Glass merchants and sheet-metal shops keep asking us for a lifting manipulator: a column fixed to the floor, an arm that floats the load on compressed air, and a vacuum gripper that one person can steer. They pick a sheet flat off a pallet, stand it upright, turn it from landscape to portrait and set it on a table or rack. Expect two shifts, some 300 lifts a day, indoors, with wet glass dust about. The sheets are dry when gripped.

It has to carry 250 kg: sheets from 1.3 x 0.8 m up to 2.5 x 1.5 m, gripped up to 100 mm off centre. Reach 2.2 m from the column at any height, and swing 300 degrees. On the bare floor it must pick at floor level and set down at 950 mm. Some sites stand it on a 350 mm plinth, and there we want 1.3 m of lift. Headroom is 4.6 m, plinth included. A full load should rise at 0.2 m/s for at least 0.8 m. There's no electricity at the machine, only air at 7 bar on a G1/2 connection. Keep the machine under 750 kg for the riggers. The vacuum must hold twice the load, flat or upright, as EN 13155 asks, and one leak mustn't drop the sheet. If the air fails, the load stays where it is. If a sheet breaks away, the arm mustn't leap up at the operator. One control must stop everything.

We'd build 80 a year in our own fabrication and machine shop. Parts and labour should stay under 15,000 euros each. There's no budget for moulds or casting patterns, and final assembly is two fitters with a hoist.

# The design

**What 250 kg does at arm's length**

The load weighs 2.45 kN. With the tool's own weight, about 3.7 kN hangs from the end of the arm. I estimate 13.2 kN m of overturning at the column, half of it from the structure, and 4.6 kN m at the elbow.

A rope balancer on a jib would be cheaper. But an upright sheet hangs 324 mm from its tilt axis, and 2.45 kN x 0.324 m = 0.8 kN m would swing a rope out of plumb. The arm must be rigid and keep the tool level, so I choose a parallelogram.

Its links are 1,175 mm long with pivots 160 mm apart. A swing of 38.1 degrees each way gives 1,450 mm of lift. The forearm adds 1,210 mm. It stands on top of the elbow, so that it folds back over the links instead of under the lift cylinder. That puts its top 456 mm above the lower elbow pivot, which the headroom allows.

The 750 kg limit leaves room for welded steel in the column and arm. The forearm is one bent S355 tube, 101.6 x 6.35 mm: 4.6 kN m / 42,600 mm³ = 108 MPa beside its saddle. The upper link is a 152.4 mm round tube because it takes twist when the forearm points sideways: 4.6 kN m / (2 x 17,500 mm² x 3 mm) = 44 MPa. I expect about 120 MPa where the hoses leave it, so a welded collar lines that hole.

Slew, elbow and swivel turn by hand on taper rollers, mounted in pairs. The slew spindle's 90 mm journal, bored 48 mm, sees 13.2 kN m / 65,800 mm³ = 200 MPa, hence 42CrMo4 and a 1.5 mm fillet at its shoulder.

**One pressure at every height**

The simple layout hinges the cylinder between the head and the lower link. With pivots at 160 and 721 mm its length would run from 635 to 829 mm over the travel, and the force needed to balance the load grows with that length, by 30%. The operator would fight it all day.

So two hangers keep the cylinder parallel to the links, and its rod pushes a roller carriage on a track square to the lower link. The stroke is then always 160/1,175 of the lift, and one pressure balances a given load throughout.

The payload needs 2.45 x 1,175/160 = 18 kN at the piston. With the moving structure I estimate 41 kN. At 0.7 MPa that means a 273 mm bore, which won't fit between the side bars, 229 mm apart. I boost the air instead: a 200 mm bore at 1.4 MPa gives 44 kN. The carriage is rated at 142 kN static.

A full-load lift at 0.26 m/s takes about 900 l/min and the booster supplies 400. The 12 litre receiver covers the difference for some 0.9 m.

A threaded rod with two buffers ends the travel. On a bare floor its nut is run up to keep the tool off the ground. Vented and loaded, the stop then carries an estimated 41.5 kN, or 170 MPa in the M20 rod.

**Flat, upright and turned**

A 100 mm cylinder at 1 MPa pushes the tilt crank with 7.9 kN. With the sheet upright its lever is 0.14 m, giving 1.1 kN m against roughly 0.9 needed. The cylinder's own end cushion stops the tilt at 93 degrees.

For rotation, a cylinder on a crank loses 29% of its torque at the ends of a quarter turn. A rack between two pistons doesn't: 4.95 kN x 60 mm = 297 N m through 180 degrees. A load 100 mm off centre asks 245 N m. A pin locks the frame every 22.5 degrees.

The cup rails telescope. Cup centres stand 919 to 1,567 mm apart across the rails and 446 mm along them. Closed up, the cups cover 1.17 x 0.70 m, which fits the smallest sheet.

Each 250 mm cup seals on about 242 mm and pulls 3.7 kN at -80 kPa. The cups work in two circuits, each with one cup on either rail, diagonally opposite, so with both rails equally far out either circuit pulls through the middle of the load. A sealed beam serves each circuit as a vacuum tank.

**When something lets go**

A blocking valve, shut at rest, and a flow fuse sit on the lift cylinder's cap. Low mains pressure stops the machine. Low store pressure shuts the lift at 1.35 MPa, just above what the full load needs.

The slew and elbow brakes are calipers of one design. Springs apply 3.1 kN and air adds 4.9 kN. At a friction of 0.35, the slew brake holds 2 x 0.35 x 3.1 x 0.193 = 0.42 kN m on springs alone. A column half a degree out of plumb asks 0.12.

If both vacuum circuits open under load, a valve dumps the lift cylinder for 0.2 s.

**Making, piping and building it**

At 80 a year without patterns or moulds, our own parts start as stock plate, sheet, tube, bar or extrusion. Most plates are laser-cut, and the frames are welded. The carrier's bores and the lower link's bearing seats at the elbow are machined after welding so that they line up. Caps and pistons are milled or turned from 6061, with barrels cut from stock tube. Even the console shell is milled, from acetal. Ten equal 21306 bearings serve the main pivots, greased behind sheet shields against the dust.

Air rises through the column and slew spindle to a rotary union. One sleeved bundle runs inside the upper link, loops under the elbow and climbs its spindle into the forearm. Five galleries carry the lines through the swivel, so the tool turns endlessly. The cup frame's bundle lies in a loop round its hub.

The fitters anchor the column, then add the slew unit and head. The links go into one cheek, the second cheek closes them, and both are dowelled with the links set so that the elbow will stand plumb. The carrier follows from the front, the elbow housing and forearm from above. The tool arrives complete but for its valve box and hangs on six bolts. The slew's grease nipple, the valve box lid and the outside bearing keepers are reachable for service; the elbow's nipple lies behind its shroud.

**Against the brief**

- Load, 250 kg: 44 kN against an estimated 41 is only 7% in hand; the seals' friction has to be worked out, then the lift tested.
- Sheets and offset: met, except that the smallest sheet must be gripped within about 50 mm of its centre, or a cup overhangs its edge. Cup brackets slid in to 330 mm centres allow 100 mm across its width (330 + 250 + 2 x 100 = 780 mm of the 800); lengthways the limit is 65 mm, and the buyer must say whether that will do. The largest sheet can't be turned while upright on the bare floor: its half-diagonal is 1.46 m, and its centre rises to 1.42 m. It has to be turned flat and then stood up, or the site needs the plinth; whether that suits is a question for the buyer.
- Reach: met, 2.44 m at both ends of the lift and about 2.7 m level. The forearm works on one side only, and folded at the bottom it passes the hanger by an estimated 4 mm, which little more than 1 mm of squeeze in the folding buffer uses up. The stop post must be moved to end the fold sooner.
- Swing: met, 340 degrees.
- Heights: met for a flat sheet, floor to 1,098 mm bare, and about 1,450 mm of lift on the plinth. Upright on the bare floor, the lower edge of a sheet 1.5 m high rises only to 0.67 m, so it can go on a low rack but not on a 950 mm table. Sites that want that need the 350 mm plinth: 0.67 + 0.35 = 1.02 m. Gripped 100 mm above its centre, the sheet hangs down to 0.92 m and must first be turned half round. On its short side the largest sheet reaches only 0.17 m, or 0.52 m with the plinth; we have to ask how high such sheets must go.
- Headroom: met, 4.15 m on the plinth.
- Speed: 0.26 m/s for 0.9 m by calculation, but not yet shown: the pressure lost in valves and hose has still to be worked out. Longer lifts pause while the store refills.
- Air only, G1/2 at 7 bar: met at the column's G1/2 socket, if the site can give 2,000 l/min, which the buyer has to confirm. The filter and ball valve screwed into it end in a hose tail, so the site's G1/2 outlet needs a short hose.
- Mass: estimated at 580 to 670 kg; to be weighed.
- Vacuum: at -60 kPa and a friction of 0.5, 2.2 times the load upright and 4.5 times flat. One circuit alone holds 1.5 times upright at -80 kPa, but 1.1 times at -60 kPa, where lifting is already allowed. All this is for a centred sheet; the grip 100 mm off centre and the switches' setting have to be worked out, then proof-tested on customers' surfaces.
- Air failure: valves, brakes and pins hold every powered or braked axis; to be tested, as is how long the check valves and beams keep the vacuum.
- Sheet breaking away: not met. I estimate a kick of 0.5 m at up to 1.4 m/s; to be tested. Before release the arm needs a closed oil damper that locks when it rises faster than in a working lift. Its size, room and drag have to be worked out, as the lift has only 7% in hand, and it adds mass and cost. The model doesn't have it yet.
- One stop control: not met. The brake selector stops everything, but it isn't a red stop button. Before release a latching red mushroom valve on a yellow ground must be added in series with it; the selector stays as the parking brake. The valve's place on the console, clear of the knob, the grips and the tubes inside, has to be worked out, and the model doesn't have the valve yet.
- Two shifts in dust: to be tested. The stresses above are static; fatigue of the welds and spindle at 300 lifts a day has to be worked out.
- 80 a year, no moulds or patterns, two fitters: stock material needs no tooling, and prebuilt units suit two fitters, but the hours for 80 a year aren't worked out yet.
- Cost: not costed; parts and labour have to be priced against the 15,000 euros. Stock tube, shared bearings and calipers, and the absence of tooling serve it.

design.py (build123d, millimetres) builds the pieces and their assembly, and ends with product, the parts list, where each made piece names the folder of its shop programs. Its other words: bodies: what moves as one, the first standing still; joins: how the copies of a body hold; joints: a tree, each at 0 in the pose drawn; flexible: thin and springy; stops: copies that meet at the end of a range; loops: pins that close a linkage; couples: gears, screws, belts and cables; springs: their two ends; cables: drawn only; order: each copy with the way it comes from, and how far; show: about six seconds of the product at work; stands: false if it is held, hung or bolted down; mounted: what a wall, door or bench holds; slings: cloth or cord fast to two bodies; bends: pressed aside as the other moves; carries: the load of its use; yearly: how many are made in a year; spec: the ratings, loads, sizes and flows of such a product; drives: what moves each axis; tools: tool points with their payload. Part 1 of 7:

FILE: design.py
"""Column-mounted, air-balanced manipulator for 250 kg, with a tilting and turning vacuum gripper."""

import math
from functools import cache

from build123d import *


# ---------------------------------------------------------------- sketches and features

UP, DOWN, AHEAD, BACK, FAR, NEAR = (0, 0, 1), (0, 0, -1), (1, 0, 0), (-1, 0, 0), (0, 1, 0), (0, -1, 0)
ACROSS_X, ACROSS_Y = Plane.YZ, Plane.ZX  # sketches in (y, z) that grow along x, and in (z, x) that grow along y
G8, G4, G2, G34 = 9.73, 13.16, 20.96, 26.44  # pipe threads G1/8, G1/4, G1/2 and G3/4
PITCH = {3: 0.5, 4: 0.7, 5: 0.8, 6: 1, 8: 1.25, 10: 1.5, 12: 1.75, 16: 2, 20: 2.5, G8: 0.907, G4: 1.337, G2: 1.814, G34: 1.814}
CLEAR = {4: 4.5, 5: 5.5, 6: 6.6, 8: 9, 10: 11, 12: 13.5, 16: 17.5, 20: 22}


def sin(a):
    return math.sin(math.radians(a))


def cos(a):
    return math.cos(math.radians(a))


def polar(r, a):
    return (r * cos(a), r * sin(a))


def turned_by(spot, angle):
    return (spot[0] * cos(angle) - spot[1] * sin(angle), spot[0] * sin(angle) + spot[1] * cos(angle))


def ring(d, count, start=0, x=0, y=0):
    return [(x + d / 2 * cos(start + 360 * k / count), y + d / 2 * sin(start + 360 * k / count)) for k in range(count)]


def grid(w, h, x=0, y=0):
    return [(x + i * w / 2, y + j * h / 2) for i in (-1, 1) for j in (-1, 1)]


def level(spots, z):
    return [(x, y, z) for x, y in spots]


def twice(spots):
    """The spots, and the same again half a turn round."""
    return [*spots, *((-x, -y) for x, y in spots)]


def symmetric(half):
    """Corners on one side of the x axis, and their mirror images."""
    return [*half, *((p[0], -p[1], *p[2:]) for p in reversed(half) if p[1])]


def outline(corners):
    """A face through corners (x, y) or (x, y, radius)."""
    spots, ends, edges = [Vector(*c[:2]) for c in corners], [], []
    for k, corner in enumerate(corners):
        here, r = spots[k], corner[2] if len(corner) > 2 else 0
        u, v = (spots[k - 1] - here).normalized(), (spots[(k + 1) % len(spots)] - here).normalized()
        half = math.radians(u.get_angle(v)) / 2
        ends.append((here + u * (r / math.tan(half)), here + (u + v).normalized() * (r / math.sin(half) - r), here + v * (r / math.tan(half))) if r else (here,))
    for this, following in zip(ends, ends[1:] + ends[:1]):
        if len(this) == 3:
            edges.append(Edge.make_three_point_arc(*this))
        if (following[0] - this[-1]).length > 1e-6:
            edges.append(Edge.make_line(this[-1], following[0]))
    return Face(Wire(edges))


def rect(x0, x1, y0, y1, r=0):
    return outline([(x0, y0, r), (x1, y0, r), (x1, y1, r), (x0, y1, r)])


def square(w, h, r=0, x=0, y=0):
    return rect(x - w / 2, x + w / 2, y - h / 2, y + h / 2, r)


def disc(d, x=0, y=0):
    return Face(Wire.make_circle(d / 2, Plane((x, y, 0))))


def hexagon(flats):
    return outline(ring(flats / cos(30), 6))


def hollow(outer, inner):
    return Face(outer.outer_wire(), [inner.outer_wire()])


def pipe(d, wall):
    return hollow(disc(d), disc(d - 2 * wall))


def box_section(w, h, wall, r):
    return hollow(square(w, h, r), square(w - 2 * wall, h - 2 * wall, max(r - wall, 0)))


def folded(path, t, r):
    """The section of a sheet t thick that lies left of the path and is bent at its corners with inside radius r."""
    spots = [Vector(*p) for p in path]
    ways = [(b - a).normalized() for a, b in zip(spots, spots[1:])]
    one, other = [], []
    for p, a, b in zip(spots, ways[:1] + ways, ways + ways[-1:]):
        left, q = a.cross(b).Z, p + Vector(-a.Y - b.Y, a.X + b.X) * (t / (1 + a.dot(b)))
        one.append((p.X, p.Y, 0 if abs(left) < 1e-6 else r + t * (left > 0)))
        other.append((q.X, q.Y, 0 if abs(left) < 1e-6 else r + t * (left < 0)))
    return outline(one + other[::-1])


def pad(sketch, start, end, on=Plane.XY, mode=Mode.ADD):
    extrude(on.offset(start) * sketch, amount=end - start, dir=on.z_dir, mode=mode)


def pocket(sketch, start, end, on=Plane.XY):
    pad(sketch, start, end, on, Mode.SUBTRACT)


def turn(profile, on=Plane.XY, mode=Mode.ADD):
    """Revolves corners (diameter, z), (diameter, z, chamfer) or (diameter, z, 0, fillet) about the plane's normal."""
    spots, corners = [Vector(p[0] / 2, p[1]) for p in profile], []
    for k, p in enumerate(profile):
        beside = (spots[k - 1], spots[(k + 1) % len(spots)]) if len(p) == 3 else ()
        corners += [tuple(spots[k] + (q - spots[k]).normalized() * p[2])[:2] for q in beside] or [(p[0] / 2, p[1], *p[3:])]
    revolve(on.location * (Plane.XZ * outline(corners)), Axis(on.origin, on.z_dir), mode=mode)


def rod(d, a, b, mode=Mode.ADD):
    way = Vector(b) - Vector(a)
    pad(disc(d), 0, way.length, Plane(a, z_dir=way), mode)


def through(d, spots=((0, 0),)):
    """Holes along z through everything."""
    extrude([Plane.XY.offset(-3000) * disc(d, x, y) for x, y in spots], amount=6000, dir=UP, mode=Mode.SUBTRACT)


def holes(d, mouths, way, depth, blind=False):
    """Holes from each mouth along way; a blind one ends in the drill's point."""
    for mouth in mouths:
        turn([(0, 0), (d, 0), (d, depth), (0, depth + 0.3 * d * blind)], Plane(mouth, z_dir=way), Mode.SUBTRACT)


def lead_in(d, mouths, way, size=1):
    """Chamfers the mouths of bores that run along way."""
    for mouth in mouths:
        turn([(0, 0), (d + 2 * size, 0), (d, size), (0, size)], Plane(mouth, z_dir=way), Mode.SUBTRACT)


def core(d, pitch=None):
    """The tap drill of a thread."""
    size = d - (pitch or PITCH[d])
    return round(size, 1) if size < 13 else 19.05 if d == G2 else round(size * 2) / 2


def tapped(d, mouths, way, depth, pitch=None):
    """Blind threads; the tap drill goes three pitches further."""
    holes(d, mouths, way, depth)
    holes(core(d, pitch), mouths, way, depth + 3 * (pitch or PITCH[d]), blind=True)


def countersunk(m, spots, top):
    """Clearance holes along z for ISO 10642 heads, flush with the face at top."""
    through(CLEAR[m], spots)
    for x, y in spots:
        turn([(0, 0), (2.24 * m, 0), (0, -1.12 * m)], Plane((x, y, top)), Mode.SUBTRACT)


# ---------------------------------------------------------------- sizes

T1, T3, T5, T6, T8, T10, T13, T16, T19, T32 = 1.52, 3.04, 4.76, 6.35, 7.94, 9.53, 12.7, 15.88, 19.05, 31.75  # stock sheet and plate
TUBE_WALL, STRETCH = 3, 0.975  # rubber sleeves are made under size
GASKET_T, GASKET_GAP, GROMMET_HOLE = 1.5, 1.25, 34  # a gasket as cut, and as squeezed
PRESS, HEAVY_PRESS, RING_PRESS = 0.05, 0.07, 0.03  # interference of 30 and 40 mm pins, and of outer rings in their seats (N7)

SLEW, LIFT, FOLD, SWIVEL, ROTATION = -60, -18.5, 159.5, -148.5, 45
RAILS_OUT, CONSOLE_AT = (8, 62), 452

# Bearings: bore, outside, width
B21306, B6206, B32018, B32015, B32014, B32009 = (30, 72, 19), (30, 62, 16), (90, 140, 32), (75, 115, 25), (70, 110, 25), (45, 75, 20)
JOURNAL, SEAT_21306, SEAT_6206 = B21306[0] + 0.015, B21306[1] - RING_PRESS, B6206[1] - RING_PRESS  # journals are m5
SHOULDER_FILLET = 1.5  # behind the taper roller bearings that carry the arm

# Column
FOOT, ANCHORS, GROUT_HOLES, GROUT_D = 600, grid(510, 510), twice([(-115, -177)]), 36
LARGE_WASHER, HARD_WASHER = (21, 60, 4), (13, 24, 2.5)
COLUMN_D, COLUMN_WALL, COLUMN_L = 215.9, 6.35, 1971
FLANGE_D, FLANGE_Z, FLANGE_BOLTS = 320, T19 + COLUMN_L, ring(280, 6, 30)
INLET_Z, INLET_FACE = 1890, 128

# Slew unit; heights from the housing's underside, but those of the stop band and block from the floor
SLEW_Z, SLEW_D, SLEW_H = FLANGE_Z + 2 * T19, 228.6, 137
SLEW_BEARINGS, SLEW_SCREWS, SLEW_DISC_SCREWS = (6, 93), ring(172, 12), ring(190, 6, 30)
SLEW_RELIEF, SLEW_NIPPLE_TURN, SLEW_NIPPLE_Z = (208, 44, 87), 90, 72  # diameter, from and to of the grease room
SLEW_DISC_D, HEAD_FLANGE, HEAD_BOLTS = 424, (180, 203), ring(196, 8, 22.5)
BAND_Z, BAND_H, BAND_T, BAND_GAP, BAND_BOLT_R, BAND_TURN = 2042, 38.1, T6, 3, 140, 230
BLOCK_TURN, BLOCK_W, BLOCK_TOP, BLOCK_STEP, BLOCK_SCREWS = 176, 50.8, 2058, 213, [(195, 0), (238, 0)]
ARM_W, ARM_FOOT_W = 25.4, 50
SLEW_PEG_R, SLEW_PEG_TURN, SLEW_PEG_D, SLEW_PEG_L = 230, 45, 28.575, 147

# Head
BASE_Z = SLEW_Z + HEAD_FLANGE[1]
POST_W, POST_FLANGE, POST_WALL, POST_H, HEAD_HALF = 196.85, 44.45, T6, 560, 149.2
WEB_BACK, WEB_H, WEB_HORN = 4, 60, 110  # a web closes the foot of each post, set back for its welds
UNION_SCREWS, UNION_STEM, UNION_PORT = ring(76, 3, 60), 40, (36, 0, 30)
PIVOT_X, PIVOT_Z, SPACING = 178, 2620, 160
HEAD_PIVOTS = [(PIVOT_X, PIVOT_Z + k * SPACING) for k in (1, 0, -1)]
KEEPER_CIRCLE = 84
CHEEK_BOLTS, COVER_PADS = [(58, 2790), (66, 2354)], [(19, 2743), (55, 2405)]
DOWEL_D, CHEEK_DOWELS = 16, [(0, 2490), (0, 2650)]  # reamed through cheek and post once the elbow axis has been set plumb
SHIM_T = 0.5  # chosen from a set, to leave each axle 0.2 of end float
SHIELD_T, SHIELD_HOLE = 0.61, 44.8  # the 21306 is an open bearing: a shield on each side, with a narrow gap to the other ring, keeps its grease in
AXLE_END = HEAD_HALF + T19
HEAD_BEARING_Y = AXLE_END - SHIELD_T - B21306[2]
AXLE_SHOULDER = HEAD_BEARING_Y - SHIM_T - SHIELD_T
BACK_X = -POST_W / 2 - T6
RECEIVER_AT, RECEIVER_D, RECEIVER_Z, RECEIVER_SCREWS = (-230, -238), 185, (2298, 2856), [(-184, 2370), (-184, 2710)]
AIR_SET_Y, AIR_SET_Z, AIR_SET_SCREWS = -215, 2580, [(86, 2605), (86, 2555)]
BOOSTER_AT, RELAY_AT, TOOL_AIR_AT, BRAKE_VALVE_AT, BACK_HOSES = (55, 2600), (-60, 2440), (-45, 2600), (-105, 2560), (55, 2390)
MAINS_TRIP_AT, STORE_TRIP_AT, RELAY_PORT, LIMITER_L = (-7, 2525), (-7, 2615), (0, -33, 48), 48

# Brake caliper; origin between its pads, x away from the axis
DISC_T, PAD_INSET, PAD_D, PAD_T, PAD_STUD = 6, 19, 32, 7.2, 25  # the discs are ground on both faces
PAD_GAP, FIXED_GAP = 0.8, 0.2  # the fixed pad is screwed up to its gap and locked
PAD_SEAT, FIXED_SEAT = DISC_T / 2 + PAD_GAP + PAD_T, -DISC_T / 2 - FIXED_GAP - PAD_T
ANVIL_Z = FIXED_SEAT - 0.5
YOKE, YOKE_Z, YOKE_EARS, YOKE_TIES, ANVIL_W = 100, 30, 60, grid(78, 78), 25.4
BRAKE_D, BRAKE_L, BRAKE_PORT, BRAKE_SPIGOT = 88.9, 41.5, -15, 4
BRAKE_BORE, BRAKE_TOP = BRAKE_D - 2 * T5, YOKE_Z + T16 + BRAKE_L + 2 * GASKET_GAP
BRAKE_SEALS_Z = (38, 68)  # on the rod and on the piston
DISC_SPRING, SPRING_STACK = (31, 63, 1.8), 12.2  # DIN 2093 C 63; four in series are 16.6 high when free, and this high when the brake is off
SPRING_SEAT = BRAKE_TOP - BRAKE_SPIGOT - SPRING_STACK

# Parallelogram; x along the links from their pivot on the head
LINK_L, LIFT_TRAVEL = 1175, 1450
LIFT_LIMIT = math.degrees(math.asin(LIFT_TRAVEL / 2 / LINK_L))
UPPER_D, UPPER_ENDS, SHAFT_D, SHAFT_HOLE = 152.4, (-70, LINK_L + 40), 47.625, 48
UPPER_SHAFT_D, UPPER_SHAFT_HOLE, EYE_SEAT = 57.15, 57.5, 50
HOSE_ENTRY, CAP_HOLE_Z = LINK_L - 85, 47  # the hose leaves beyond the cross tube at every height
COLLAR_BORE, COLLAR_L, COLLAR_Z = 40, 24, -UPPER_D / 2 - 5
BAR_H, BAR_W, BAR_R, BAR_IN, BAR_ENDS = 127, 31.75, 7, 114.5, (-42, LINK_L - 75)
BAR_OUT, HANGER_X, STUB_IN = BAR_IN + BAR_W, 585, 112
LOWER_BEARING_Y, PIVOT_ROOM, PIVOT_GAP = BAR_OUT - SHIELD_T - B21306[2], (62, 3), 0.5  # behind the bearing: a grease room, and a gap seal on the pin
HANGER_IN = BAR_OUT + 1
HANGER_OUT = HANGER_IN + T19
CROSS_X, CROSS_W, CROSS_H, CROSS_R = 851, 114.3, 88.9, 8
TRACK_HALF, TRACK_BOTTOM, TRACK_SCREWS = 40, -264, (-95, -155, -215)
TRACK_X = CROSS_X - T13
TRACK_RAIL, TRACK_H, TRACK_W, TRACK_FLANGE = (17, 30.2), 48, 100, 12  # a size 35 roller guide; its rail's half width and height
CLEVIS_X, CLEVIS_BACK, CLEVIS_GAP, CLEVIS_PIN, CLEVIS_SCREWS = 721, TRACK_X - TRACK_H, 45, 25, grid(82, 62)

# Travel stop; where its nut is run up to keep the tool off the floor, it alone carries the arm and the load
STOP_Y, STOP_AT, FORK_GAP, FORK_PLAY = -BAR_IN - BAR_W / 2, (236, 126), 70, 0.3
FORK_SCREWS = [(226 + 30 * k, 0) for k in range(3)]
TRUNNION_T, TRUNNION_H, TRUNNION_L, TRUNNION_BORE = 31.75, 38.1, FORK_GAP - 2 * FORK_PLAY, 20.5
SHOULDER_D, SHOULDER_L, SHOULDER_M, SHOULDER_THREAD = 16, 20, 12, 12  # the screws on which the trunnion swings
TRUNNION_PILOT = SHOULDER_L - T8 - 2 * FORK_PLAY
FORK_ENDS, STOP_EYE_W, BUFFER_D, BUFFER_L = (STOP_AT[0] - 28, STOP_AT[0] + 72), 31.75, 56, 22
BUFFER_FACES = [math.dist(STOP_AT, (SPACING * sin(a), SPACING * cos(a))) + k * TRUNNION_T / 2 for a, k in ((LIFT_LIMIT, -1), (-LIFT_LIMIT, 1))]
EYE_FACE = BUFFER_FACES[0] - BUFFER_L - LARGE_WASHER[2] - 10  # behind a washer and a thin nut

# Lift cylinder; x from its pivot on the head
BARREL_D, BARREL_L, CAP, CAP_T, CAP_SPIGOT, TIE_RODS = 209.55, 420.5, 220, 25, 10, grid(184, 184)
BORE = BARREL_D - 2 * T5
BAND_ROOT = BORE - 3.1  # grooves for 1.5 mm guide strip
CAP_GROOVE = (195.2, 3, 7)  # root, from and to of the O-ring groove in each spigot; the barrel seats on the caps, metal to metal
CYLINDER_SHAFT_D, CAP_BACK = 63.5, 27
FRONT_CAP = CAP_BACK + CAP_T + BARREL_L
CRADLE_X = FRONT_CAP + CAP_T
CRADLE_SCREWS, NOSE_SCREWS, CYLINDER_SCREWS = grid(80, 194), ring(110, 4, 45), (-75, 0, 75)
LIFT_PORT, VENT, FUSE_L = (55, -55), (93, 0), 36
DUMP_PORT, SENSE_PORT = (-50, -60), (0, -70)
ROD_D, NOSE_D, NOSE_L, BUSH_D, BUSH_BORE = 44.35, 158.75, 48, 50.8, 44.5  # the rod is ground under size, for its chrome and for the bush's closing in
NOSE_PILOT, NOSE_PILOT_L = 56, 8  # centres the rod's bush in the front cap
PISTON_L, RECESS_D, RECESS, NUT_SEAT, TAIL_SEAL_Z = 60, 62, 14, 25, 38
PISTON_TO_PIN = CLEVIS_X - (CAP_BACK + CAP_T + FRONT_CAP - PISTON_L) / 2
STROKE, OVERRUN = SPACING * LIFT_TRAVEL / LINK_L, 6  # the stop tubes land on the caps when a buffer has given that much
STOP_TUBE_L = (BARREL_L - 2 * CAP_SPIGOT - PISTON_L - STROKE) / 2 - OVERRUN + RECESS
ROD_PIN = CLEVIS_X + SPACING * sin(LIFT)

# Elbow; heights from the carrier's lower pivot
ELBOW_X, CARRIER_HALF, CARRIER_TOP = 183, 86, 269
FLANGE_SPIGOT, FLANGE_SCREWS, SLEEVE_HALF, PIN_COLLAR, ELBOW_PIN_D = 82, ring(95, 4, 45), 85, 3, 40
UPPER_BEARING_Y = SLEEVE_HALF + PIN_COLLAR + SHIELD_T + SHIM_T
FLANGE_LIP_Y, FLANGE_LIP = UPPER_BEARING_Y + B21306[2] + SHIELD_T, 2
SHELF_Z, ELBOW_D, ELBOW_SCREWS, COVER_SCREWS = 66, 150, ring(134, 4, 45), ring(134, 4)
ELBOW_Z, UPPER_SHELF_Z, ELBOW_TOP = SHELF_Z + T13, CARRIER_TOP - T19, CARRIER_TOP + 0.5
ELBOW_PILOT, ELBOW_WAIST, ELBOW_NIPPLE_Z = 118, (120, 120, 226), 175  # the waist's diameter, from and to
SHROUD_R, SHROUD_T, SHROUD_LEG = 85, 0.91, 6
ELBOW_BEARINGS, ELBOW_NECK, ELBOW_BORE = (92, 232), 90, 40
SEAT_H, SEAT_BOSS, ELBOW_DISC_D, ELBOW_DISC_SCREWS = 37.5, 1.5, 270, ring(124, 4)
ELBOW_DISC_Z = ELBOW_TOP + SEAT_H
PEG_PLATE_Z, PEG_PLATE_SCREWS, ELBOW_PEG_R, ELBOW_PEG_D, PEG_SPIGOT = 233, (-85, -32), 202, 34.925, 24
CONDUIT_D, CONDUIT_WALL, BEND_STUB, BEND_R, BEND_TURN = 41.275, 2.5, 18, 105, 45
HUB_D, HUB_Z = 139.7, (316, 332)

# The elbow's stops: a lug under the forearm with a buffer on each edge, one for a post on the carrier and one for the foot of the peg
STOP_LUG_X, STOP_LUG_EDGES, STOP_LUG_Z, STOP_POST_X = 160, (-38, -8), 296, 154
ELBOW_BUFFER_D, ELBOW_BUFFER_L, ELBOW_BUFFERS_X = 40, 20, (184, 168)

# Forearm
FOREARM_D, FOREARM_Z, FOREARM_L, FOREARM_BEND, SADDLE_X = 101.6, 392, 1210, 800, 66
TOOL_DROP = 2247  # from the carrier's lower pivot to the cup lips; the tool's heights count from the lips
DROP_END, HOSE_EXIT, SPINDLE_HOSE, BRAKE_HOSE, BRAKE_HOSE_HOLE = 1593, 1672, 5, -20, 22

# Tool swivel
SWIVEL_Z, SWIVEL_TOP, SWIVEL_D, SWIVEL_FLANGE, SWIVEL_BOLTS = 1440, DROP_END - T13, 101.6, 139.7, ring(122, 6)
SWIVEL_BEARINGS, SPINDLE_TOP, GALLERY_SEALS, OUTLET_Z = (1442, 1548), 1580, [1470 + 14 * k for k in range(6)], 1420
WAY_R, WAY_D, WAY_STEP, GALLERY_W = 11, 7, 87, 6
NECK_BORE = (36, 115)  # diameter and depth; lightens the spindle under its ways
SWIVEL_LAND, SWIVEL_BORE, PORT_RECESS = 44.8, 45.2, 46.6  # the lower cone slips over the lands, and the O-rings pass under the ports without touching them
# Supply, stop, balance pilot, dump and landing signal: height, port, angles of inlet and outlet
GALLERIES = [((low + high) / 2, G8 if k else G4, inlet, (90, 234, 306, 18, 162)[k]) for k, (low, high, inlet) in enumerate(zip(GALLERY_SEALS, GALLERY_SEALS[1:], (204, 252, 228, 156, 180)))]
SWIVEL_DISC_SCREWS, NECK_D, NECK_FLANGE, NECK_SCREWS = ring(88, 4, 45), 57, 16, ring(88, 6, 30)
TOOL_BRAKE_TURN, TOOL_BRAKE_SCREWS = 205, [(-76, -14), (-64, -52)]

# Tool body; x toward the operator
TOOL_HALF, TOOL_TOP, TOOL_BACK, BLOCK_REBATE = 66.675, 1280, -88, 6
TOOL_OUT, BLOCK_Z = TOOL_HALF + T5, TOOL_TOP - 38.1
BLOCK_SIDE_SCREWS, BLOCK_TOP_SCREWS = [(-70, 1257), (41, 1257), (148, 1257)], [(146, -52), (146, 52)]
LUG_AT, LUG_L, HATCH_AT = (-9, 1257), 34, (-24, 1168)
HATCH_SCREWS = [(HATCH_AT[0] + x, HATCH_AT[1]) for x in (-25, 25)]
SPINE_W, SPINE_Z = 95.25, (416, BLOCK_Z - 2)
SPINE_SCREWS = [(-75, 430 + 86 * k) for k in range(10)] + [(-6, 430 + 86 * k) for k in range(8)]
BUNDLE_D, CLIP_SCREWS, CLIP_REACH, CLIP_T = 22, [SPINE_SCREWS[k] for k in (1, 4, 7)], 24, 2  # the cup frame's tubes run down the far side
TILT_AT, CYLINDER_AT, HINGE_AT, PIN_D, SPACER_D, SPACER_WALL = (-12, 324), (76, 1209), (207, 1128), 20, 25.4, 2.5
TILT_BOSS, TILT_SCREWS = 108, ring(132, 4, 45)
END_DISC_D, END_DISC_T, PIN_HOLE_OFF = 34.925, 7, 29
LOW_WINDOW = [(69, 575, 24), (165, 545, 120), (243, 430, 160), (243, 283, 24), (110, 283, 60), (69, 330, 50)]
LOW_PANE = [(47, 604, 42), (178, 563, 140), (264, 437, 180), (264, 262, 42), (100, 262, 70), (47, 322, 70)]
LOW_PANE_SCREWS = [(57, 536), (152, 558), (234, 462), (254, 350), (189, 272), (80, 298), (57, 420)]
HIGH_WINDOW = [(70, 1158, 28), (150, 1158, 28), (150, 1100, 20), (70, 1022, 20)]
HIGH_PANE = [(52, 1178, 42), (168, 1178, 42), (168, 1092, 36), (52, 979, 38)]
HIGH_PANE_SCREWS = [(106, 1168), (159, 1123), (108, 1046)]
FRONT_COVER_AT, FRONT_COVER_LEAN, FRONT_COVER_H = (196, 1204), 26, 70
FRONT_COVER_SCREWS = [(-19, -24), (-19, 24)]
BUMPER_AT, BUMPER_H, BUMPER_SCREWS = (305, 285), 70, [(-24, -21), (-24, 21)]
CRANK_PIN, CRANK_GAP = (96, 150), 13  # from the tilt axis; half the gap between the cranks
EYE_W, EYE_L, TILT_BODY, TILT_STOP = 25, 77, 498, (36, -6)
TILT_STROKE, TILT_EXTENSION, TILT_EYE_W, TILT_CAP = 320, 28, 60, 43  # ISO 15552, bore 100: 230 and the stroke from the MP4 eye to the rod's shoulder
TILT_REACH = 230 + 2 * TILT_STROKE + TILT_EXTENSION + T16 + EYE_L  # from eye to eye when the piston lands in its cushion: this stops the sheet upright
LINK_Y, LINK_D, LINK_THREAD = -(CRANK_GAP + T13 + 0.3 + EYE_W / 2), 20.637, 48

# Valve box; x from its back, y and z from its middle
BOX_X, BOX_Z, BOX_W, BOX_H, BOX_DEEP, LID_DEEP, BOX_WALL = 98, 1456, 300, 222, 86, 38, 3
BOX_SCREWS, LID_SCREWS, BRACKET_SCREWS = grid(220, 150), grid(276, 198), [(128, -22), (128, 22)]
DIALS, GLANDS = ((-77, 40), (0, 34), (79, 22)), (-52, 52)
REGULATORS_AT, REDUCER_AT, SELECTOR_AT, ALARM_AT, TIMER_AT, ISLAND_AT = [(-70, 62), (-28, 62)], (18, 62), (60, 62), (92, 62), (112, 4), (-25, -18)
LOGIC_AT = (70, 4)
BOX_HOSES = (-102, -80, 78, 100, 0)

# Handle
HANDLE_W, HANDLE_H, HANDLE_WALL, TUBE_R, HANDLE_L, HANDLE_SLOPE, HANDLE_KNEE = 63.5, 50.8, 5, 5, (450, 580), 35.5, 19
HANDLE_PIN = (408, -56)
HINGE_BORE, HINGE_HALF, BUSH_FLANGE = 23, TOOL_HALF - 1.8, 1.5  # two flanged dry bushes
RAIL_L, RAIL_HOLES, GUIDE_H, CARRIAGE_L, CARRIAGE_SCREWS = 564, [12 + 60 * k for k in range(10)], 30, 76, grid(36, 32)
RAIL_SEAT, RAIL_TOP = 9, 17.5  # the first and the last screw stand on washers that bridge their counterbores, and stop the console
DUCT_Y, DUCT_ENDS, DUCT_SCREWS = (-87, -15), (42, 272), ([(105, -22), (310, -22)], [(70, -22), (170, -22)])
INDEX_Y, INDEX_Z, INDEX_HOLES, INDEX_SCREWS = 61, 44, [67 + 112 * k for k in range(5)], (90, 300, 510)
INDEX_SLOT, INDEX_TIP = 12.4, 8  # the pin's tip is thin, so that it drops into the next slot of a console that is let go
CHAIN_Y, CHAIN_W, CHAIN_H, CHAIN_START, CHAIN_LOOP, CHAIN_END = -58, 42, 22, 250, 590, 478

# Console; x down the handle, z from the handle's centre line
CARRIAGE_X = -55
CONSOLE_Z = HANDLE_H / 2 + GUIDE_H + T13
CONSOLE_FLOOR, FACE_Z, CONSOLE_EDGE = CONSOLE_Z + 6, 119, 4
CONSOLE_RIM = symmetric([(-110, 0, 40), (-46, 217, 13), (43, 194, 13), (17, 98, 30), (100, 0, 36)])
FACE_RIM = symmetric([(-101.5, 0, 32), (-40.5, 207, 5), (33.5, 188, 5), (8.5, 96, 38), (87.5, 0, 28)])
CONSOLE_ROOM = symmetric([(-88, 0, 20), (-33, 168, 8), (-36, 203, 8), (28, 186, 8), (-3, 128, 8), (-4, 88, 40), (64, 0, 20)])
FACE_SCREWS = [(-50, -146), (-50, 146), (12, -133), (12, 133), (70, 0)]
BUTTONS = [(x, k * y) for k in (-1, 1) for x, y in ((-20, 190), (-24, 166), (10, 180), (3, 157))]
SELECTORS, KNOB_AT, CONSOLE_SCREWS = [(-37, -109), (-48, -71)], (14, 0), grid(66, 44, -21)
INDEX_PIN = (INDEX_HOLES[3] + (INDEX_SLOT - INDEX_TIP) / 2 - 0.1 - CONSOLE_AT, INDEX_Y)
GRIP_ROOT, GRIP_SWEEP, GRIP_D, GRIP_SCREWS = (2, 205), 14.5, 25.4, (-62, -25)

# Cup frame; the near side is given, the far side is the same half a turn round
DECK_Z, DECK_HALF, DECK_END, DECK_CORNER, SKIRT_Z = 199, 180, 352, (-50, -232), 92
DECK_UNDER, DECK_BEND, FLOOR_TOP = DECK_Z - T6, 14.5, 97
LEDGE, LEDGE_ENDS, LEDGE_HOLES = 15.875, (-230, 330), [-190 + 85 * k for k in range(7)]  # the floor is screwed to both skirts, and closes the frame to a box
LEDGE_X = T6 + LEDGE / 2 - DECK_HALF
EJECTORS_AT, SWITCHES_AT, SHUTTLES_AT = [(-88, -134), (-88, 134)], [(-35, -165), (-35, 165)], [(-104, 0), (0, -170)]
LOSS_SWITCHES_AT, SEQUENCERS_AT = [(-35, -108), (-35, 108)], [(0, -235), (0, 235)]
CORNER_SCREWS, CHAIN_ANCHOR = [(-103, -276), (-63, -322)], (-127, -288)
END_BLOCKS, END_BLOCK_W, END_BLOCK_SCREWS = [(14, -342), (117, -342)], 82.55, (-30, 30)
SLIDE_Z, SLIDE_X, SLIDE_NOSE, SLIDE_RAIL_Y = 148, -148, -215, -222
NOSE_BLOCK_SCREWS = [(SLIDE_X + k, SLIDE_NOSE - T13 / 2) for k in (-2, 18)]
HOOD_SCREWS, HOSE_HOLE, HOSE_HOLE_D = [(-154, -195), (-154, -95)], (-86, -225), 56
BEAM, BEAM_END, BEAM_PORT_Y, BEAM_CARRIAGES, WIDE_CARRIAGE_SCREWS = 57.15, 330, -340, (160, 295), grid(45, 57)
BEAM_RAIL, BEAM_GUIDE_H, BEAM_GUIDE_W, BEAM_GUIDE_L, PLATE_WEB = (11.5, 20), 36, 70, 92, 13  # a size 25 ball guide; its rail's half width and height
BEAM_X = -(DECK_HALF + BEAM_GUIDE_H + PLATE_WEB + BEAM / 2)
RAIL_DOWELS = [(SLIDE_RAIL_Y + y, SLIDE_Z + k * (BEAM_RAIL[0] + 4)) for y in (42, 202, 362, 522) for k in (1, -1)]  # take the load across each rail
LOCK_Y, LOCK_Z, LOCK_LUG, LOCK_NOSE, LOCK_STROKE, LOCK_PITCH = sum(BEAM_CARRIAGES) / 2, 105, (38.1, 31.75, 28.575), 28, 12, 54  # a pin on each beam holds it in the skirt
LOCKED_OUT = [RAILS_OUT[0] + k * LOCK_PITCH for k in range(7)]  # the first and the last are the ends of the travel
END_STOPS = [LOCK_Y - out + k * (LOCK_LUG[0] + 16) / 2 for out, k in ((LOCKED_OUT[0], 1), (LOCKED_OUT[-1], -1))]  # M10 heads that the lock's lug meets
LUG_X = BEAM_X + BEAM / 2 + T16
CUP_RAIL_Y, CUP_RAIL_Z, CUP_RAIL_W, CUP_RAIL_H, CUP_RAIL_ENDS = -405, 140, 45, 90, (-338, 362)
RAIL_PLATE_Y, RAIL_PLATE_SCREWS, SLOT_LIP = CUP_RAIL_Y + CUP_RAIL_W / 2, grid(200, 45, -208, CUP_RAIL_Z), 5
CUPS_X, BRACKET_BOLTS = (-223, 223), grid(84, 45, 0, CUP_RAIL_Z)
STEM_OUT, STEM_BLOCK, STEM_BLOCKS_Z, STEM_SCREWS, STEM_PORT_Z = T6 + 34.925 / 2, (44.45, 34.925, 25.4), (100, 153), (-15.5, 15.5), 62
STEM_D, STEM_TIP, CUP_D, CUP_PLATE_D, CUP_PLATE_Z, CUP_BOSS, BONDED_SEAL = 20, 17, 250, 177.8, (16, 28), 40, 1.5
CUP_RIM_D, CUP_RIM_Z = 190.5, 22  # the plate's rim lies in a groove of the lip, under its bead
CUP_BOSS_D, CUP_FLATS = 40, 30
CUP_PLUGS = ring(144, 2, 20)  # spare G1/8 ports

# Rotation drive; a rack between two pistons turns the frame round the fixed pinion, and a pin locks it every 22.5 degrees. All in the frame
ROTATION_LIMITS, ROTATION_BEARINGS, ROTATION_FLANGE = (0, 180), (109, DECK_Z - 20), (207, 223)
HUB_ENDS, HUB_HALF, HUB_SPIGOT, HUB_TOP, HUB_ROOMS = (-76, 113), 72, 88, ROTATION_FLANGE[0] - 0.7, ((130, 159), (104, 176))
HUB_SCREWS, HUB_FLOOR_SCREWS = symmetric([(-54, 44), (50, 38), (98, 38)]), symmetric([(98, 28)])
HUB_COVER_D, HUB_COVER_T, HUB_COVER_SCREWS = 158.75, 6, ring(144, 4, 45)
MODULE, TEETH, BACKLASH, RACK, RACK_Z = 3, 40, 0.2, 25.4, 145.3
PITCH_R, PINION_Z = MODULE * TEETH / 2, (RACK_Z - RACK / 2, RACK_Z + RACK / 2)
PINION_FLOAT = 0.2  # its hub is that much shorter than the room between the cones, so that the locknut can take up all their play
KEY_W, KEY_Z, KEY_DEEP, HUB_KEY_DEEP = 10, (132, 177), 5, 3.3
TURN_LOCK_Z, TURN_LOCK_R, TURN_LOCK_STROKE, TURN_LOCKS = 167.5, 50, 10, [22.5 * k for k in range(9)]
TURN_LOCK_BORE, TURN_LOCK_L, TURN_LOCK_NOSE, TURN_LOCK_PISTONS = 40, 68, 20, ((10, 18), (40, 48))
ROTOR_X, ROTOR_SEAT, ROTOR_TIES, ROTOR_PISTON_L, ROTOR_CAP_T, ROTOR_SPIGOT = 66, 67, [(-36, 36), (36, -36)], 22, 24, 8
ROTOR_D, ROTOR_BORE, ROTOR_STROKE = BRAKE_D, BRAKE_BORE, math.radians(ROTATION_LIMITS[1] - ROTATION_LIMITS[0]) * PITCH_R
ROTOR_GROOVE, RACK_BORE = (74.4, 1.5, 5.5), 44  # root, from and to of the O-ring groove in each cap
SPEAR_D, SPEAR_L, SPEAR_SEAT = 25, 22.5, 33  # the cushion's spear on each piston, and the seat of the screw that is sunk in it
CUSHION, CUSHION_SEAL, NEEDLE_Z, NEEDLE_FEED = (27, 24), (33, 5), -10, 17  # diameter and depth of the cap's bore and of its seal
ROTOR_L = 1 + ROTOR_STROKE + ROTOR_PISTON_L + ROTOR_SPIGOT
RACK_HALF, RACK_GAPS, RACK_BACK = ROTOR_SEAT + 1 + ROTOR_STROKE / 2, range(-13, 14), PITCH_R - MODULE + RACK
RACK_AT = math.radians(sum(ROTATION_LIMITS) / 2 - ROTATION) * PITCH_R

# ---------------------------------------------------------------- column and slew unit


def make_foot_plate():
    with BuildPart() as p:
        pad(square(FOOT, FOOT, 6), 0, T19)
        through(200)  # drains the column
        through(CLEAR[20], ANCHORS)
        through(GROUT_D, GROUT_HOLES)
    return p.part


def make_column():
    with BuildPart() as p:
        pad(pipe(COLUMN_D, COLUMN_WALL), 0, COLUMN_L)
        holes(24, [(COLUMN_D / 2, 0, INLET_Z - T19)], BACK, 20)
    return p.part


def make_gusset():
    with BuildPart() as p:
        pad(outline([(COLUMN_D / 2, 120), (178, 0), (303, 0), (147, 281, 4), (COLUMN_D / 2, 281)]), 0, T10)
    return p.part


def make_column_flange():
    with BuildPart() as p:
        pad(hollow(disc(FLANGE_D), disc(200)), 0, T19)
        through(CLEAR[12], FLANGE_BOLTS)
    return p.part


def make_inlet_socket():
    """G1/2 female; z = 0 at its outer face. The hose and its fitting pass through the bore."""
    shoulder = COLUMN_D / 2 - INLET_FACE
    with BuildPart() as p:
        turn([(core(G2), -28), (23.8, -28, 0.5), (23.8, shoulder), (31.75, shoulder), (31.75, 0, 1), (core(G2), 0)])
        holes(G2, [(0, 0, 0)], DOWN, 13)
    return p.part


def make_slew_flange():
    with BuildPart() as p:
        pad(hollow(disc(FLANGE_D), disc(142)), 0, T19)
        through(CLEAR[12], FLANGE_BOLTS + SLEW_SCREWS)
    return p.part


def make_slew_housing():
    seat, width = B32018[1] - RING_PRESS, B32018[2]
    low, high, (room, bottom, top) = SLEW_BEARINGS[0] + width, SLEW_BEARINGS[1], SLEW_RELIEF
    with BuildPart() as p:
        turn([(seat, 0, 1), (SLEW_D, 0, 1), (SLEW_D, SLEW_H, 1), (seat, SLEW_H, 1), (seat, high), (130, high), (130, top), (room, top), (room, bottom), (130, bottom), (130, low), (seat, low)])
        holes(6, [(*polar(SLEW_D / 2, SLEW_NIPPLE_TURN), SLEW_NIPPLE_Z)], (*polar(-1, SLEW_NIPPLE_TURN), 0), 14)
        tapped(12, level(SLEW_SCREWS, 0), UP, 27)
        tapped(6, level(SLEW_DISC_SCREWS, SLEW_H), DOWN, 16)
    return p.part


def make_slew_disc():
    with BuildPart() as p:
        pad(hollow(disc(SLEW_DISC_D), disc(166)), 0, DISC_T)
        countersunk(6, SLEW_DISC_SCREWS, DISC_T)
    return p.part


def make_slew_spindle():
    """Its tail is M90 x 2 for a KM18 nut."""
    seat, (low, high), shoulder = B32018[0], HEAD_FLANGE, SLEW_BEARINGS[1] + B32018[2]
    with BuildPart() as p:
        turn([(48, -13, 1), (seat, -13, 1.5), (seat, shoulder, 0, SHOULDER_FILLET), (110, shoulder, 1), (110, low), (SLEW_D, low, 1), (SLEW_D, high, 1), (60, high), (60, high + 6, 1), (48, high + 6, 1)])
        through(CLEAR[12], HEAD_BOLTS)
    return p.part


def make_stop_band():
    """A band clamp: a rolled strip with two ears. With its bolt at 6 N m it slips at 500 to 900 N m, and so takes up a hard knock."""
    r, rise, bend = SLEW_D / 2, 11, 11
    x, y = polar(r, rise)
    ear = [(x, y), (x + (y - BAND_GAP) * math.tan(math.radians(rise)), BAND_GAP), (BAND_BOLT_R + 14, BAND_GAP)]
    with BuildPart() as p:
        revolve(Rot(0, 0, rise) * Plane.XZ.location * rect(r, r + BAND_T, 0, BAND_H), Axis.Z, 360 - 2 * rise)
        pad(folded(ear, BAND_T, bend), 0, BAND_H)
        pad(folded([(x, -y) for x, y in reversed(ear)], BAND_T, bend), 0, BAND_H)
        holes(CLEAR[8], [(BAND_BOLT_R, -BAND_GAP - BAND_T, BAND_H / 2)], FAR, 2 * (BAND_GAP + BAND_T))
    return p.part


def make_stop_arm():
    """Its foot is welded to the band."""
    with BuildPart() as p:
        pad(outline(symmetric([(252, ARM_W / 2, 2), (150, ARM_W / 2, 30), (128, ARM_FOOT_W / 2, 4), (100, ARM_FOOT_W / 2)])), 0, T19)
        through(SLEW_D + 2 * BAND_T)
        through(CLEAR[6], BLOCK_SCREWS)
    return p.part


def make_stop_block():
    """The peg strikes its two cheeks, which lie against the arm."""
    with BuildPart() as p:
        pad(square(82.55, BLOCK_W, x=221), -80, T19)
        pocket(rect(170, BLOCK_STEP, -BLOCK_W, BLOCK_W), 0, T19)
        pocket(square(100, ARM_W + 0.4, x=221), 0, T19)
        tapped(6, level(BLOCK_SCREWS, 0), DOWN, 20)
    return p.part


def make_peg_arm():
    bolts = [polar(math.hypot(*HEAD_BOLTS[0]), k * 22.5) for k in (1, -1)]
    with BuildPart() as p:
        pad(outline(symmetric([(72, 55, 6), (112, 55, 14), (150, 30, 30), (SLEW_PEG_R + 24, 30, 28)])), 0, T16)
        through(CLEAR[12], bolts)
        through(CLEAR[16], [(SLEW_PEG_R, 0)])
    return p.part


def make_slew_peg():
    with BuildPart() as p:
        turn([(0, -SLEW_PEG_L), (SLEW_PEG_D, -SLEW_PEG_L, 1.5), (SLEW_PEG_D, 0, 0.5), (0, 0)])
        tapped(16, [(0, 0, 0)], DOWN, 28)
    return p.part


# ---------------------------------------------------------------- head

BRAKE_LUG_X = -(SLEW_DISC_D / 2 - PAD_INSET - YOKE / 2)
SLEW_BRAKE_Z = SLEW_Z + SLEW_H + DISC_T / 2


def make_head_base():
    with BuildPart() as p:
        pad(outline(symmetric([(106, 157, 3), (-106, 157, 3), (-106, 76, 8), (BRAKE_LUG_X, 76, 3)])), 0, T19)
        through(60.4)
        through(CLEAR[12], HEAD_BOLTS)
        through(6, UNION_SCREWS)
    return p.part


def make_head_post():
    """A channel, its back on y = 0; drilled for either side."""
    with BuildPart() as p:
        pad(rect(-POST_W / 2, POST_W / 2, 0, POST_FLANGE), 0, POST_H)
        pocket(rect(POST_WALL - POST_W / 2, POST_W / 2 - POST_WALL, POST_WALL, POST_FLANGE), 0, POST_H)
        holes(CLEAR[16], [(k * x, 0, z - BASE_Z - T19) for x, z in CHEEK_BOLTS for k in (1, -1)], FAR, POST_WALL)
        holes(DOWEL_D, [(x, 0, z - BASE_Z - T19) for x, z in CHEEK_DOWELS], FAR, POST_WALL)
    return p.part


def make_post_web():
    """Stands between a post's flanges and stiffens the base over its bolts; its horns run out up the flanges, past the cheek's nut."""
    half = POST_W / 2 - POST_WALL
    right = [(half, 0), (half, WEB_HORN), (half - 5, WEB_HORN), (half - 9, WEB_H, 28)]
    with BuildPart() as p:
        pad(outline(right + [(-c[0], *c[1:]) for c in reversed(right)]), 0, T10)
    return p.part


def feet(at, span):
    """The two screws of a valve that stands at a spot."""
    return [(at[0], at[1] + k * span / 2) for k in (-1, 1)]


BACK_FEET = feet(BOOSTER_AT, 240) + feet(RELAY_AT, 90) + feet(TOOL_AIR_AT, 70) + feet(BRAKE_VALVE_AT, 76)
TRIP_FEET = feet(MAINS_TRIP_AT, 42) + feet(STORE_TRIP_AT, 42)


def make_head_back():
    with BuildPart() as p:
        pad(rect(-202, 138, 2335, 2750, 8), 0, T6)
        pocket(rect(-110, 0, 2665, 2725, 15), 0, T6)
        pocket(square(60, 190, 15, *BOOSTER_AT), 0, T6)
        through(CLEAR[10], RECEIVER_SCREWS)
        through(6, BACK_FEET)
        through(4, TRIP_FEET)
        through(GROMMET_HOLE, [BACK_HOSES])
    return p.part


def make_brake_lug():
    with BuildPart() as p:
        pad(rect(-YOKE_EARS - 11, YOKE_EARS + 11, SLEW_BRAKE_Z + 24, BASE_Z), 0, T13)
        through(8, [(k * YOKE_EARS, SLEW_BRAKE_Z + YOKE_Z + T16 / 2) for k in (1, -1)])
    return p.part

def make_head_cheek():
    with BuildPart() as p:
        pad(outline([(-62, 2400, 6), (30, 2385, 10), (42, 2325, 8), (112, 2325, 15), (229, 2408, 20), (229, 2818, 12), (195, 2844, 10), (21, 2820, 30), (-62, 2812, 6)]), 0, T19)
        through(SEAT_21306, HEAD_PIVOTS)
        lead_in(SEAT_21306, level(HEAD_PIVOTS, T19), DOWN, 0.8)
        lead_in(SEAT_21306, level(HEAD_PIVOTS, 0), UP, 0.8)
        through(DOWEL_D, CHEEK_DOWELS)
        through(6, [s for pivot in HEAD_PIVOTS for s in ring(KEEPER_CIRCLE, 4, 45, *pivot)] + AIR_SET_SCREWS)
        through(CLEAR[16], CHEEK_BOLTS)
    return p.part


def make_outer_shield():
    """Lies in the bearing's seat, on the outer ring, under the keepers or the flange's lip."""
    with BuildPart() as p:
        pad(hollow(disc(B21306[1] - 0.4), disc(SHIELD_HOLE)), 0, SHIELD_T)
    return p.part


def make_inner_shield():
    """Turns with the axle, against its shoulder; the shim keeps it off the outer ring."""
    with BuildPart() as p:
        pad(hollow(disc(B21306[1] - 2), disc(B21306[0] + 0.3)), 0, SHIELD_T)
    return p.part


def make_cover_pad():
    with BuildPart() as p:
        pad(square(25.4, 25.4, y=12.7), -20, 20)
        holes(8, [(12.7, 15, 0)], BACK, 25.4)
    return p.part


# ---------------------------------------------------------------- brake caliper, for slew and elbow


def make_yoke_plate():
    half = YOKE / 2
    with BuildPart() as p:
        pad(outline(symmetric([(half, half, 3), (12 - half, half, 1), (12 - half, YOKE_EARS + 11), (-half, YOKE_EARS + 11)])), 0, T16)
        through(20)
        lead_in(20, [(0, 0, T16)], DOWN)
        through(6, YOKE_TIES)
        holes(10, [(12 - half, k * YOKE_EARS, T16 / 2) for k in (1, -1)], BACK, 12)
        tapped(G8, [(BRAKE_PORT, -half, T16 / 2)], FAR, 10)
        holes(4, [(BRAKE_PORT, -half, T16 / 2)], FAR, 24, blind=True)
        holes(4, [(BRAKE_PORT, 20 - half, T16)], DOWN, T16 / 2 + 1, blind=True)
    return p.part


def make_yoke_rib():
    with BuildPart() as p:
        pad(outline([(-16, -33, 8), (24, -33, 22), (45, -8, 25), (48, YOKE_Z), (25, YOKE_Z), (25, ANVIL_Z, 6), (-16, ANVIL_Z)]), 0, T16)
    return p.part


def make_yoke_anvil():
    with BuildPart() as p:
        pad(square(ANVIL_W, T19, y=ANVIL_Z - T19 / 2), -14, 20, ACROSS_X)
        through(10)
    return p.part


def make_brake_barrel():
    with BuildPart() as p:
        turn([(BRAKE_BORE, 0, 0.8), (BRAKE_D, 0), (BRAKE_D, BRAKE_L), (BRAKE_BORE, BRAKE_L, 0.8)])
    return p.part


def make_brake_gasket():
    with BuildPart() as p:
        pad(hollow(square(YOKE - 4, YOKE - 4, 6), disc(BRAKE_BORE)), 0, GASKET_T)
        through(CLEAR[6], YOKE_TIES)
    return p.part


def make_brake_cap():
    """Spigot up; the port is G1/8."""
    with BuildPart() as p:
        pad(square(YOKE, YOKE, 4), -16, 0)
        pad(disc(BRAKE_BORE - 0.1), 0, BRAKE_SPIGOT)
        through(CLEAR[6], YOKE_TIES)
        tapped(G8, [(BRAKE_PORT, YOKE / 2, -8)], NEAR, 10)
        holes(4, [(BRAKE_PORT, YOKE / 2, -8)], NEAR, 24, blind=True)
        holes(4, [(BRAKE_PORT, YOKE / 2 - 20, BRAKE_SPIGOT)], DOWN, BRAKE_SPIGOT + 9, blind=True)
    return p.part


def groove(d, root, z, width):
    """The corners of a groove in a turned profile that rises along z."""
    return [(d, z - width / 2), (root, z - width / 2), (root, z + width / 2), (d, z + width / 2)]


def make_brake_piston():
    """Released, its boss, which guides the springs, rests on the cap."""
    d, stem, top = BRAKE_BORE - 0.2, 19.92, BRAKE_TOP - BRAKE_SPIGOT
    with BuildPart() as p:
        turn([(0, PAD_SEAT), (stem, PAD_SEAT, 1), *groove(stem, 17, BRAKE_SEALS_Z[0], 3), (stem, 60), (d, 60, 0.5), *groove(d, 74.4, BRAKE_SEALS_Z[1], 4), (d, SPRING_SEAT, 0.5), (30.6, SPRING_SEAT), (30.6, top, 0.5), (0, top)])
        tapped(10, [(0, 0, PAD_SEAT)], UP, PAD_STUD + 3)
    return p.part


# ---------------------------------------------------------------- links


def make_upper_tube():
    with BuildPart() as p:
        pad(pipe(UPPER_D, TUBE_WALL), *UPPER_ENDS, ACROSS_X)
        holes(UPPER_SHAFT_HOLE, [(0, -UPPER_D / 2, 0)], FAR, UPPER_D)
        holes(SHAFT_HOLE, [(LINK_L, -UPPER_D / 2, 0)], FAR, UPPER_D)
        holes(UPPER_SHAFT_HOLE, [(HOSE_ENTRY, 0, -UPPER_D / 2)], UP, 20)
    return p.part


def make_hose_collar():
    """Welded into the upper tube, it leads the link's twist round the hose's hole."""
    with BuildPart() as p:
        turn([(COLLAR_BORE, 0, 0.5), (UPPER_SHAFT_D, 0, 0.5), (UPPER_SHAFT_D, COLLAR_L, 0.5), (COLLAR_BORE, COLLAR_L, 2)])
    return p.part


def make_tube_cap():
    with BuildPart() as p:
        pad(disc(UPPER_D - T3), 0, T3)
        through(GROMMET_HOLE, [(0, CAP_HOLE_Z)])  # hose way
    return p.part


def both_ends(half):
    """A symmetrical shaft's or sleeve's profile from that of its upper half."""
    return [*half, *((p[0], -p[1], *p[2:]) for p in reversed(half))]


def draw_holes(*ends):
    """M10 in a journal's end, for the bolt that draws its bearing on."""
    for z in ends:
        tapped(10, [(0, 0, z)], (0, 0, -math.copysign(1, z)), 14)


def make_upper_shaft():
    with BuildPart() as p:
        turn(both_ends([(UPPER_SHAFT_D, 112.5, 0.5), (EYE_SEAT, 112.5), (EYE_SEAT, AXLE_SHOULDER, 1), (JOURNAL, AXLE_SHOULDER), (JOURNAL, AXLE_END, 1), (0, AXLE_END)]))
        draw_holes(-AXLE_END, AXLE_END)
    return p.part


def make_upper_sleeve():
    with BuildPart() as p:
        turn(both_ends([(SHAFT_D, SLEEVE_HALF, 0.5), (JOURNAL, SLEEVE_HALF, 1), (JOURNAL, SLEEVE_HALF - 42), (25, SLEEVE_HALF - 42)]))
    return p.part


def make_upper_pin():
    """z = 0 where its collar meets the sleeve."""
    end = UPPER_BEARING_Y + B21306[2] - SLEEVE_HALF
    with BuildPart() as p:
        turn([(0, -38), (JOURNAL + PRESS, -38, 1), (JOURNAL + PRESS, 0), (41.275, 0), (41.275, PIN_COLLAR), (JOURNAL, PIN_COLLAR), (JOURNAL, end, 1), (0, end)])
    return p.part


def make_side_bar():
    with BuildPart() as p:
        pad(box_section(BAR_W, BAR_H, T5, BAR_R), *BAR_ENDS, ACROSS_X)
        holes(SHAFT_HOLE, [(x, -BAR_W / 2, 0) for x in (0, HANGER_X)], FAR, BAR_W)
        holes(CLEAR[12], [(x, 0, BAR_H / 2) for x, _ in FORK_SCREWS], DOWN, T5)
    return p.part


def make_link_stub():
    """Pivot of the side bars; z is the distance from the arm's middle. Stubs, shafts and sleeve are welded in a jig that holds their journals."""
    with BuildPart() as p:
        turn([(0, STUB_IN), (SHAFT_D, STUB_IN, 0.5), (SHAFT_D, AXLE_SHOULDER, 0.5), (JOURNAL, AXLE_SHOULDER), (JOURNAL, AXLE_END, 1), (0, AXLE_END)])
        draw_holes(AXLE_END)
    return p.part


def make_hanger_stub():
    """Its groove takes a DIN 471 circlip."""
    shoulder, end = HANGER_OUT - B6206[2], HANGER_OUT + 4
    with BuildPart() as p:
        turn([(0, STUB_IN), (SHAFT_D, STUB_IN, 0.5), (SHAFT_D, shoulder - 2, 0.5), (38, shoulder - 2), (38, shoulder), (JOURNAL, shoulder), *groove(JOURNAL, 28.6, HANGER_OUT + 0.8, 1.6), (JOURNAL, end, 0.8), (0, end)])
    return p.part


def make_end_block():
    butt = BAR_ENDS[1] - LINK_L
    with BuildPart() as p:
        pad(outline(symmetric([(59, 59, 59), (0, 59), (-12, BAR_H / 2), (butt, BAR_H / 2)])), 0, BAR_W)
        pocket(disc(SEAT_21306), LOWER_BEARING_Y - BAR_IN, BAR_W)
        lead_in(SEAT_21306, [(0, 0, BAR_W)], DOWN, 0.8)
        pocket(disc(PIVOT_ROOM[0]), LOWER_BEARING_Y - BAR_IN - PIVOT_ROOM[1], BAR_W)
        through(ELBOW_PIN_D + 2 * PIVOT_GAP)
        through(6, ring(KEEPER_CIRCLE, 4, 45))
    return p.part


def make_link_doubler():
    with BuildPart() as p:
        pad(outline([(CROSS_X - 14, -BAR_H / 2 - 6, 4), (CROSS_X + CROSS_W + 14, -BAR_H / 2 - 6, 10), (1085, -30, 10), (1085, 54, 8), (1005, 88, 20), (CROSS_X + 25, 88, 8), (CROSS_X - 14, 40, 10)]), 0, T10)
    return p.part


def make_cross_tube():
    half = BAR_IN - T10
    with BuildPart() as p:
        pad(box_section(CROSS_W, CROSS_H, T6, CROSS_R), -half, half)
        holes(6, [(0, CROSS_H / 2, 0)], NEAR, T6)  # vent
    return p.part


def make_track_cheek():
    with BuildPart() as p:
        pad(outline([(CROSS_X, -BAR_H / 2), (CROSS_X, TRACK_BOTTOM), (CROSS_X + 60, TRACK_BOTTOM, 18), (CROSS_X + CROSS_W - 2, -BAR_H / 2)]), 0, T16)
    return p.part


def make_track_plate():
    with BuildPart() as p:
        pad(rect(-TRACK_HALF, TRACK_HALF, TRACK_BOTTOM, 0), 0, T13)
        through(CLEAR[8], [(0, z) for z in TRACK_SCREWS])
    return p.part


def make_hanger():
    """The bearings go in from outside, against a lip."""
    pivots = [(0, 0), (0, -SPACING)]
    with BuildPart() as p:
        pad(rect(-45, 45, -SPACING - 48, 48, 45), 0, T19)
        through(56, pivots)
        holes(SEAT_6206, level(pivots, T19), DOWN, B6206[2])
        lead_in(SEAT_6206, level(pivots, T19), DOWN, 0.8)
    return p.part


def make_stop_eye():
    with BuildPart() as p:
        pad(rect(-36, EYE_FACE, -36, 36, 8), 0, STOP_EYE_W)
        through(EYE_SEAT + 0.1)
        tapped(20, [(EYE_FACE, 0, STOP_EYE_W / 2)], BACK, 36)
    return p.part


def make_fork_base():
    """z = 0 on the side bar, x as on the link."""
    with BuildPart() as p:
        pad(rect(*FORK_ENDS, -FORK_GAP / 2, FORK_GAP / 2, 2), 0, T16)
        through(CLEAR[12], FORK_SCREWS)
    return p.part
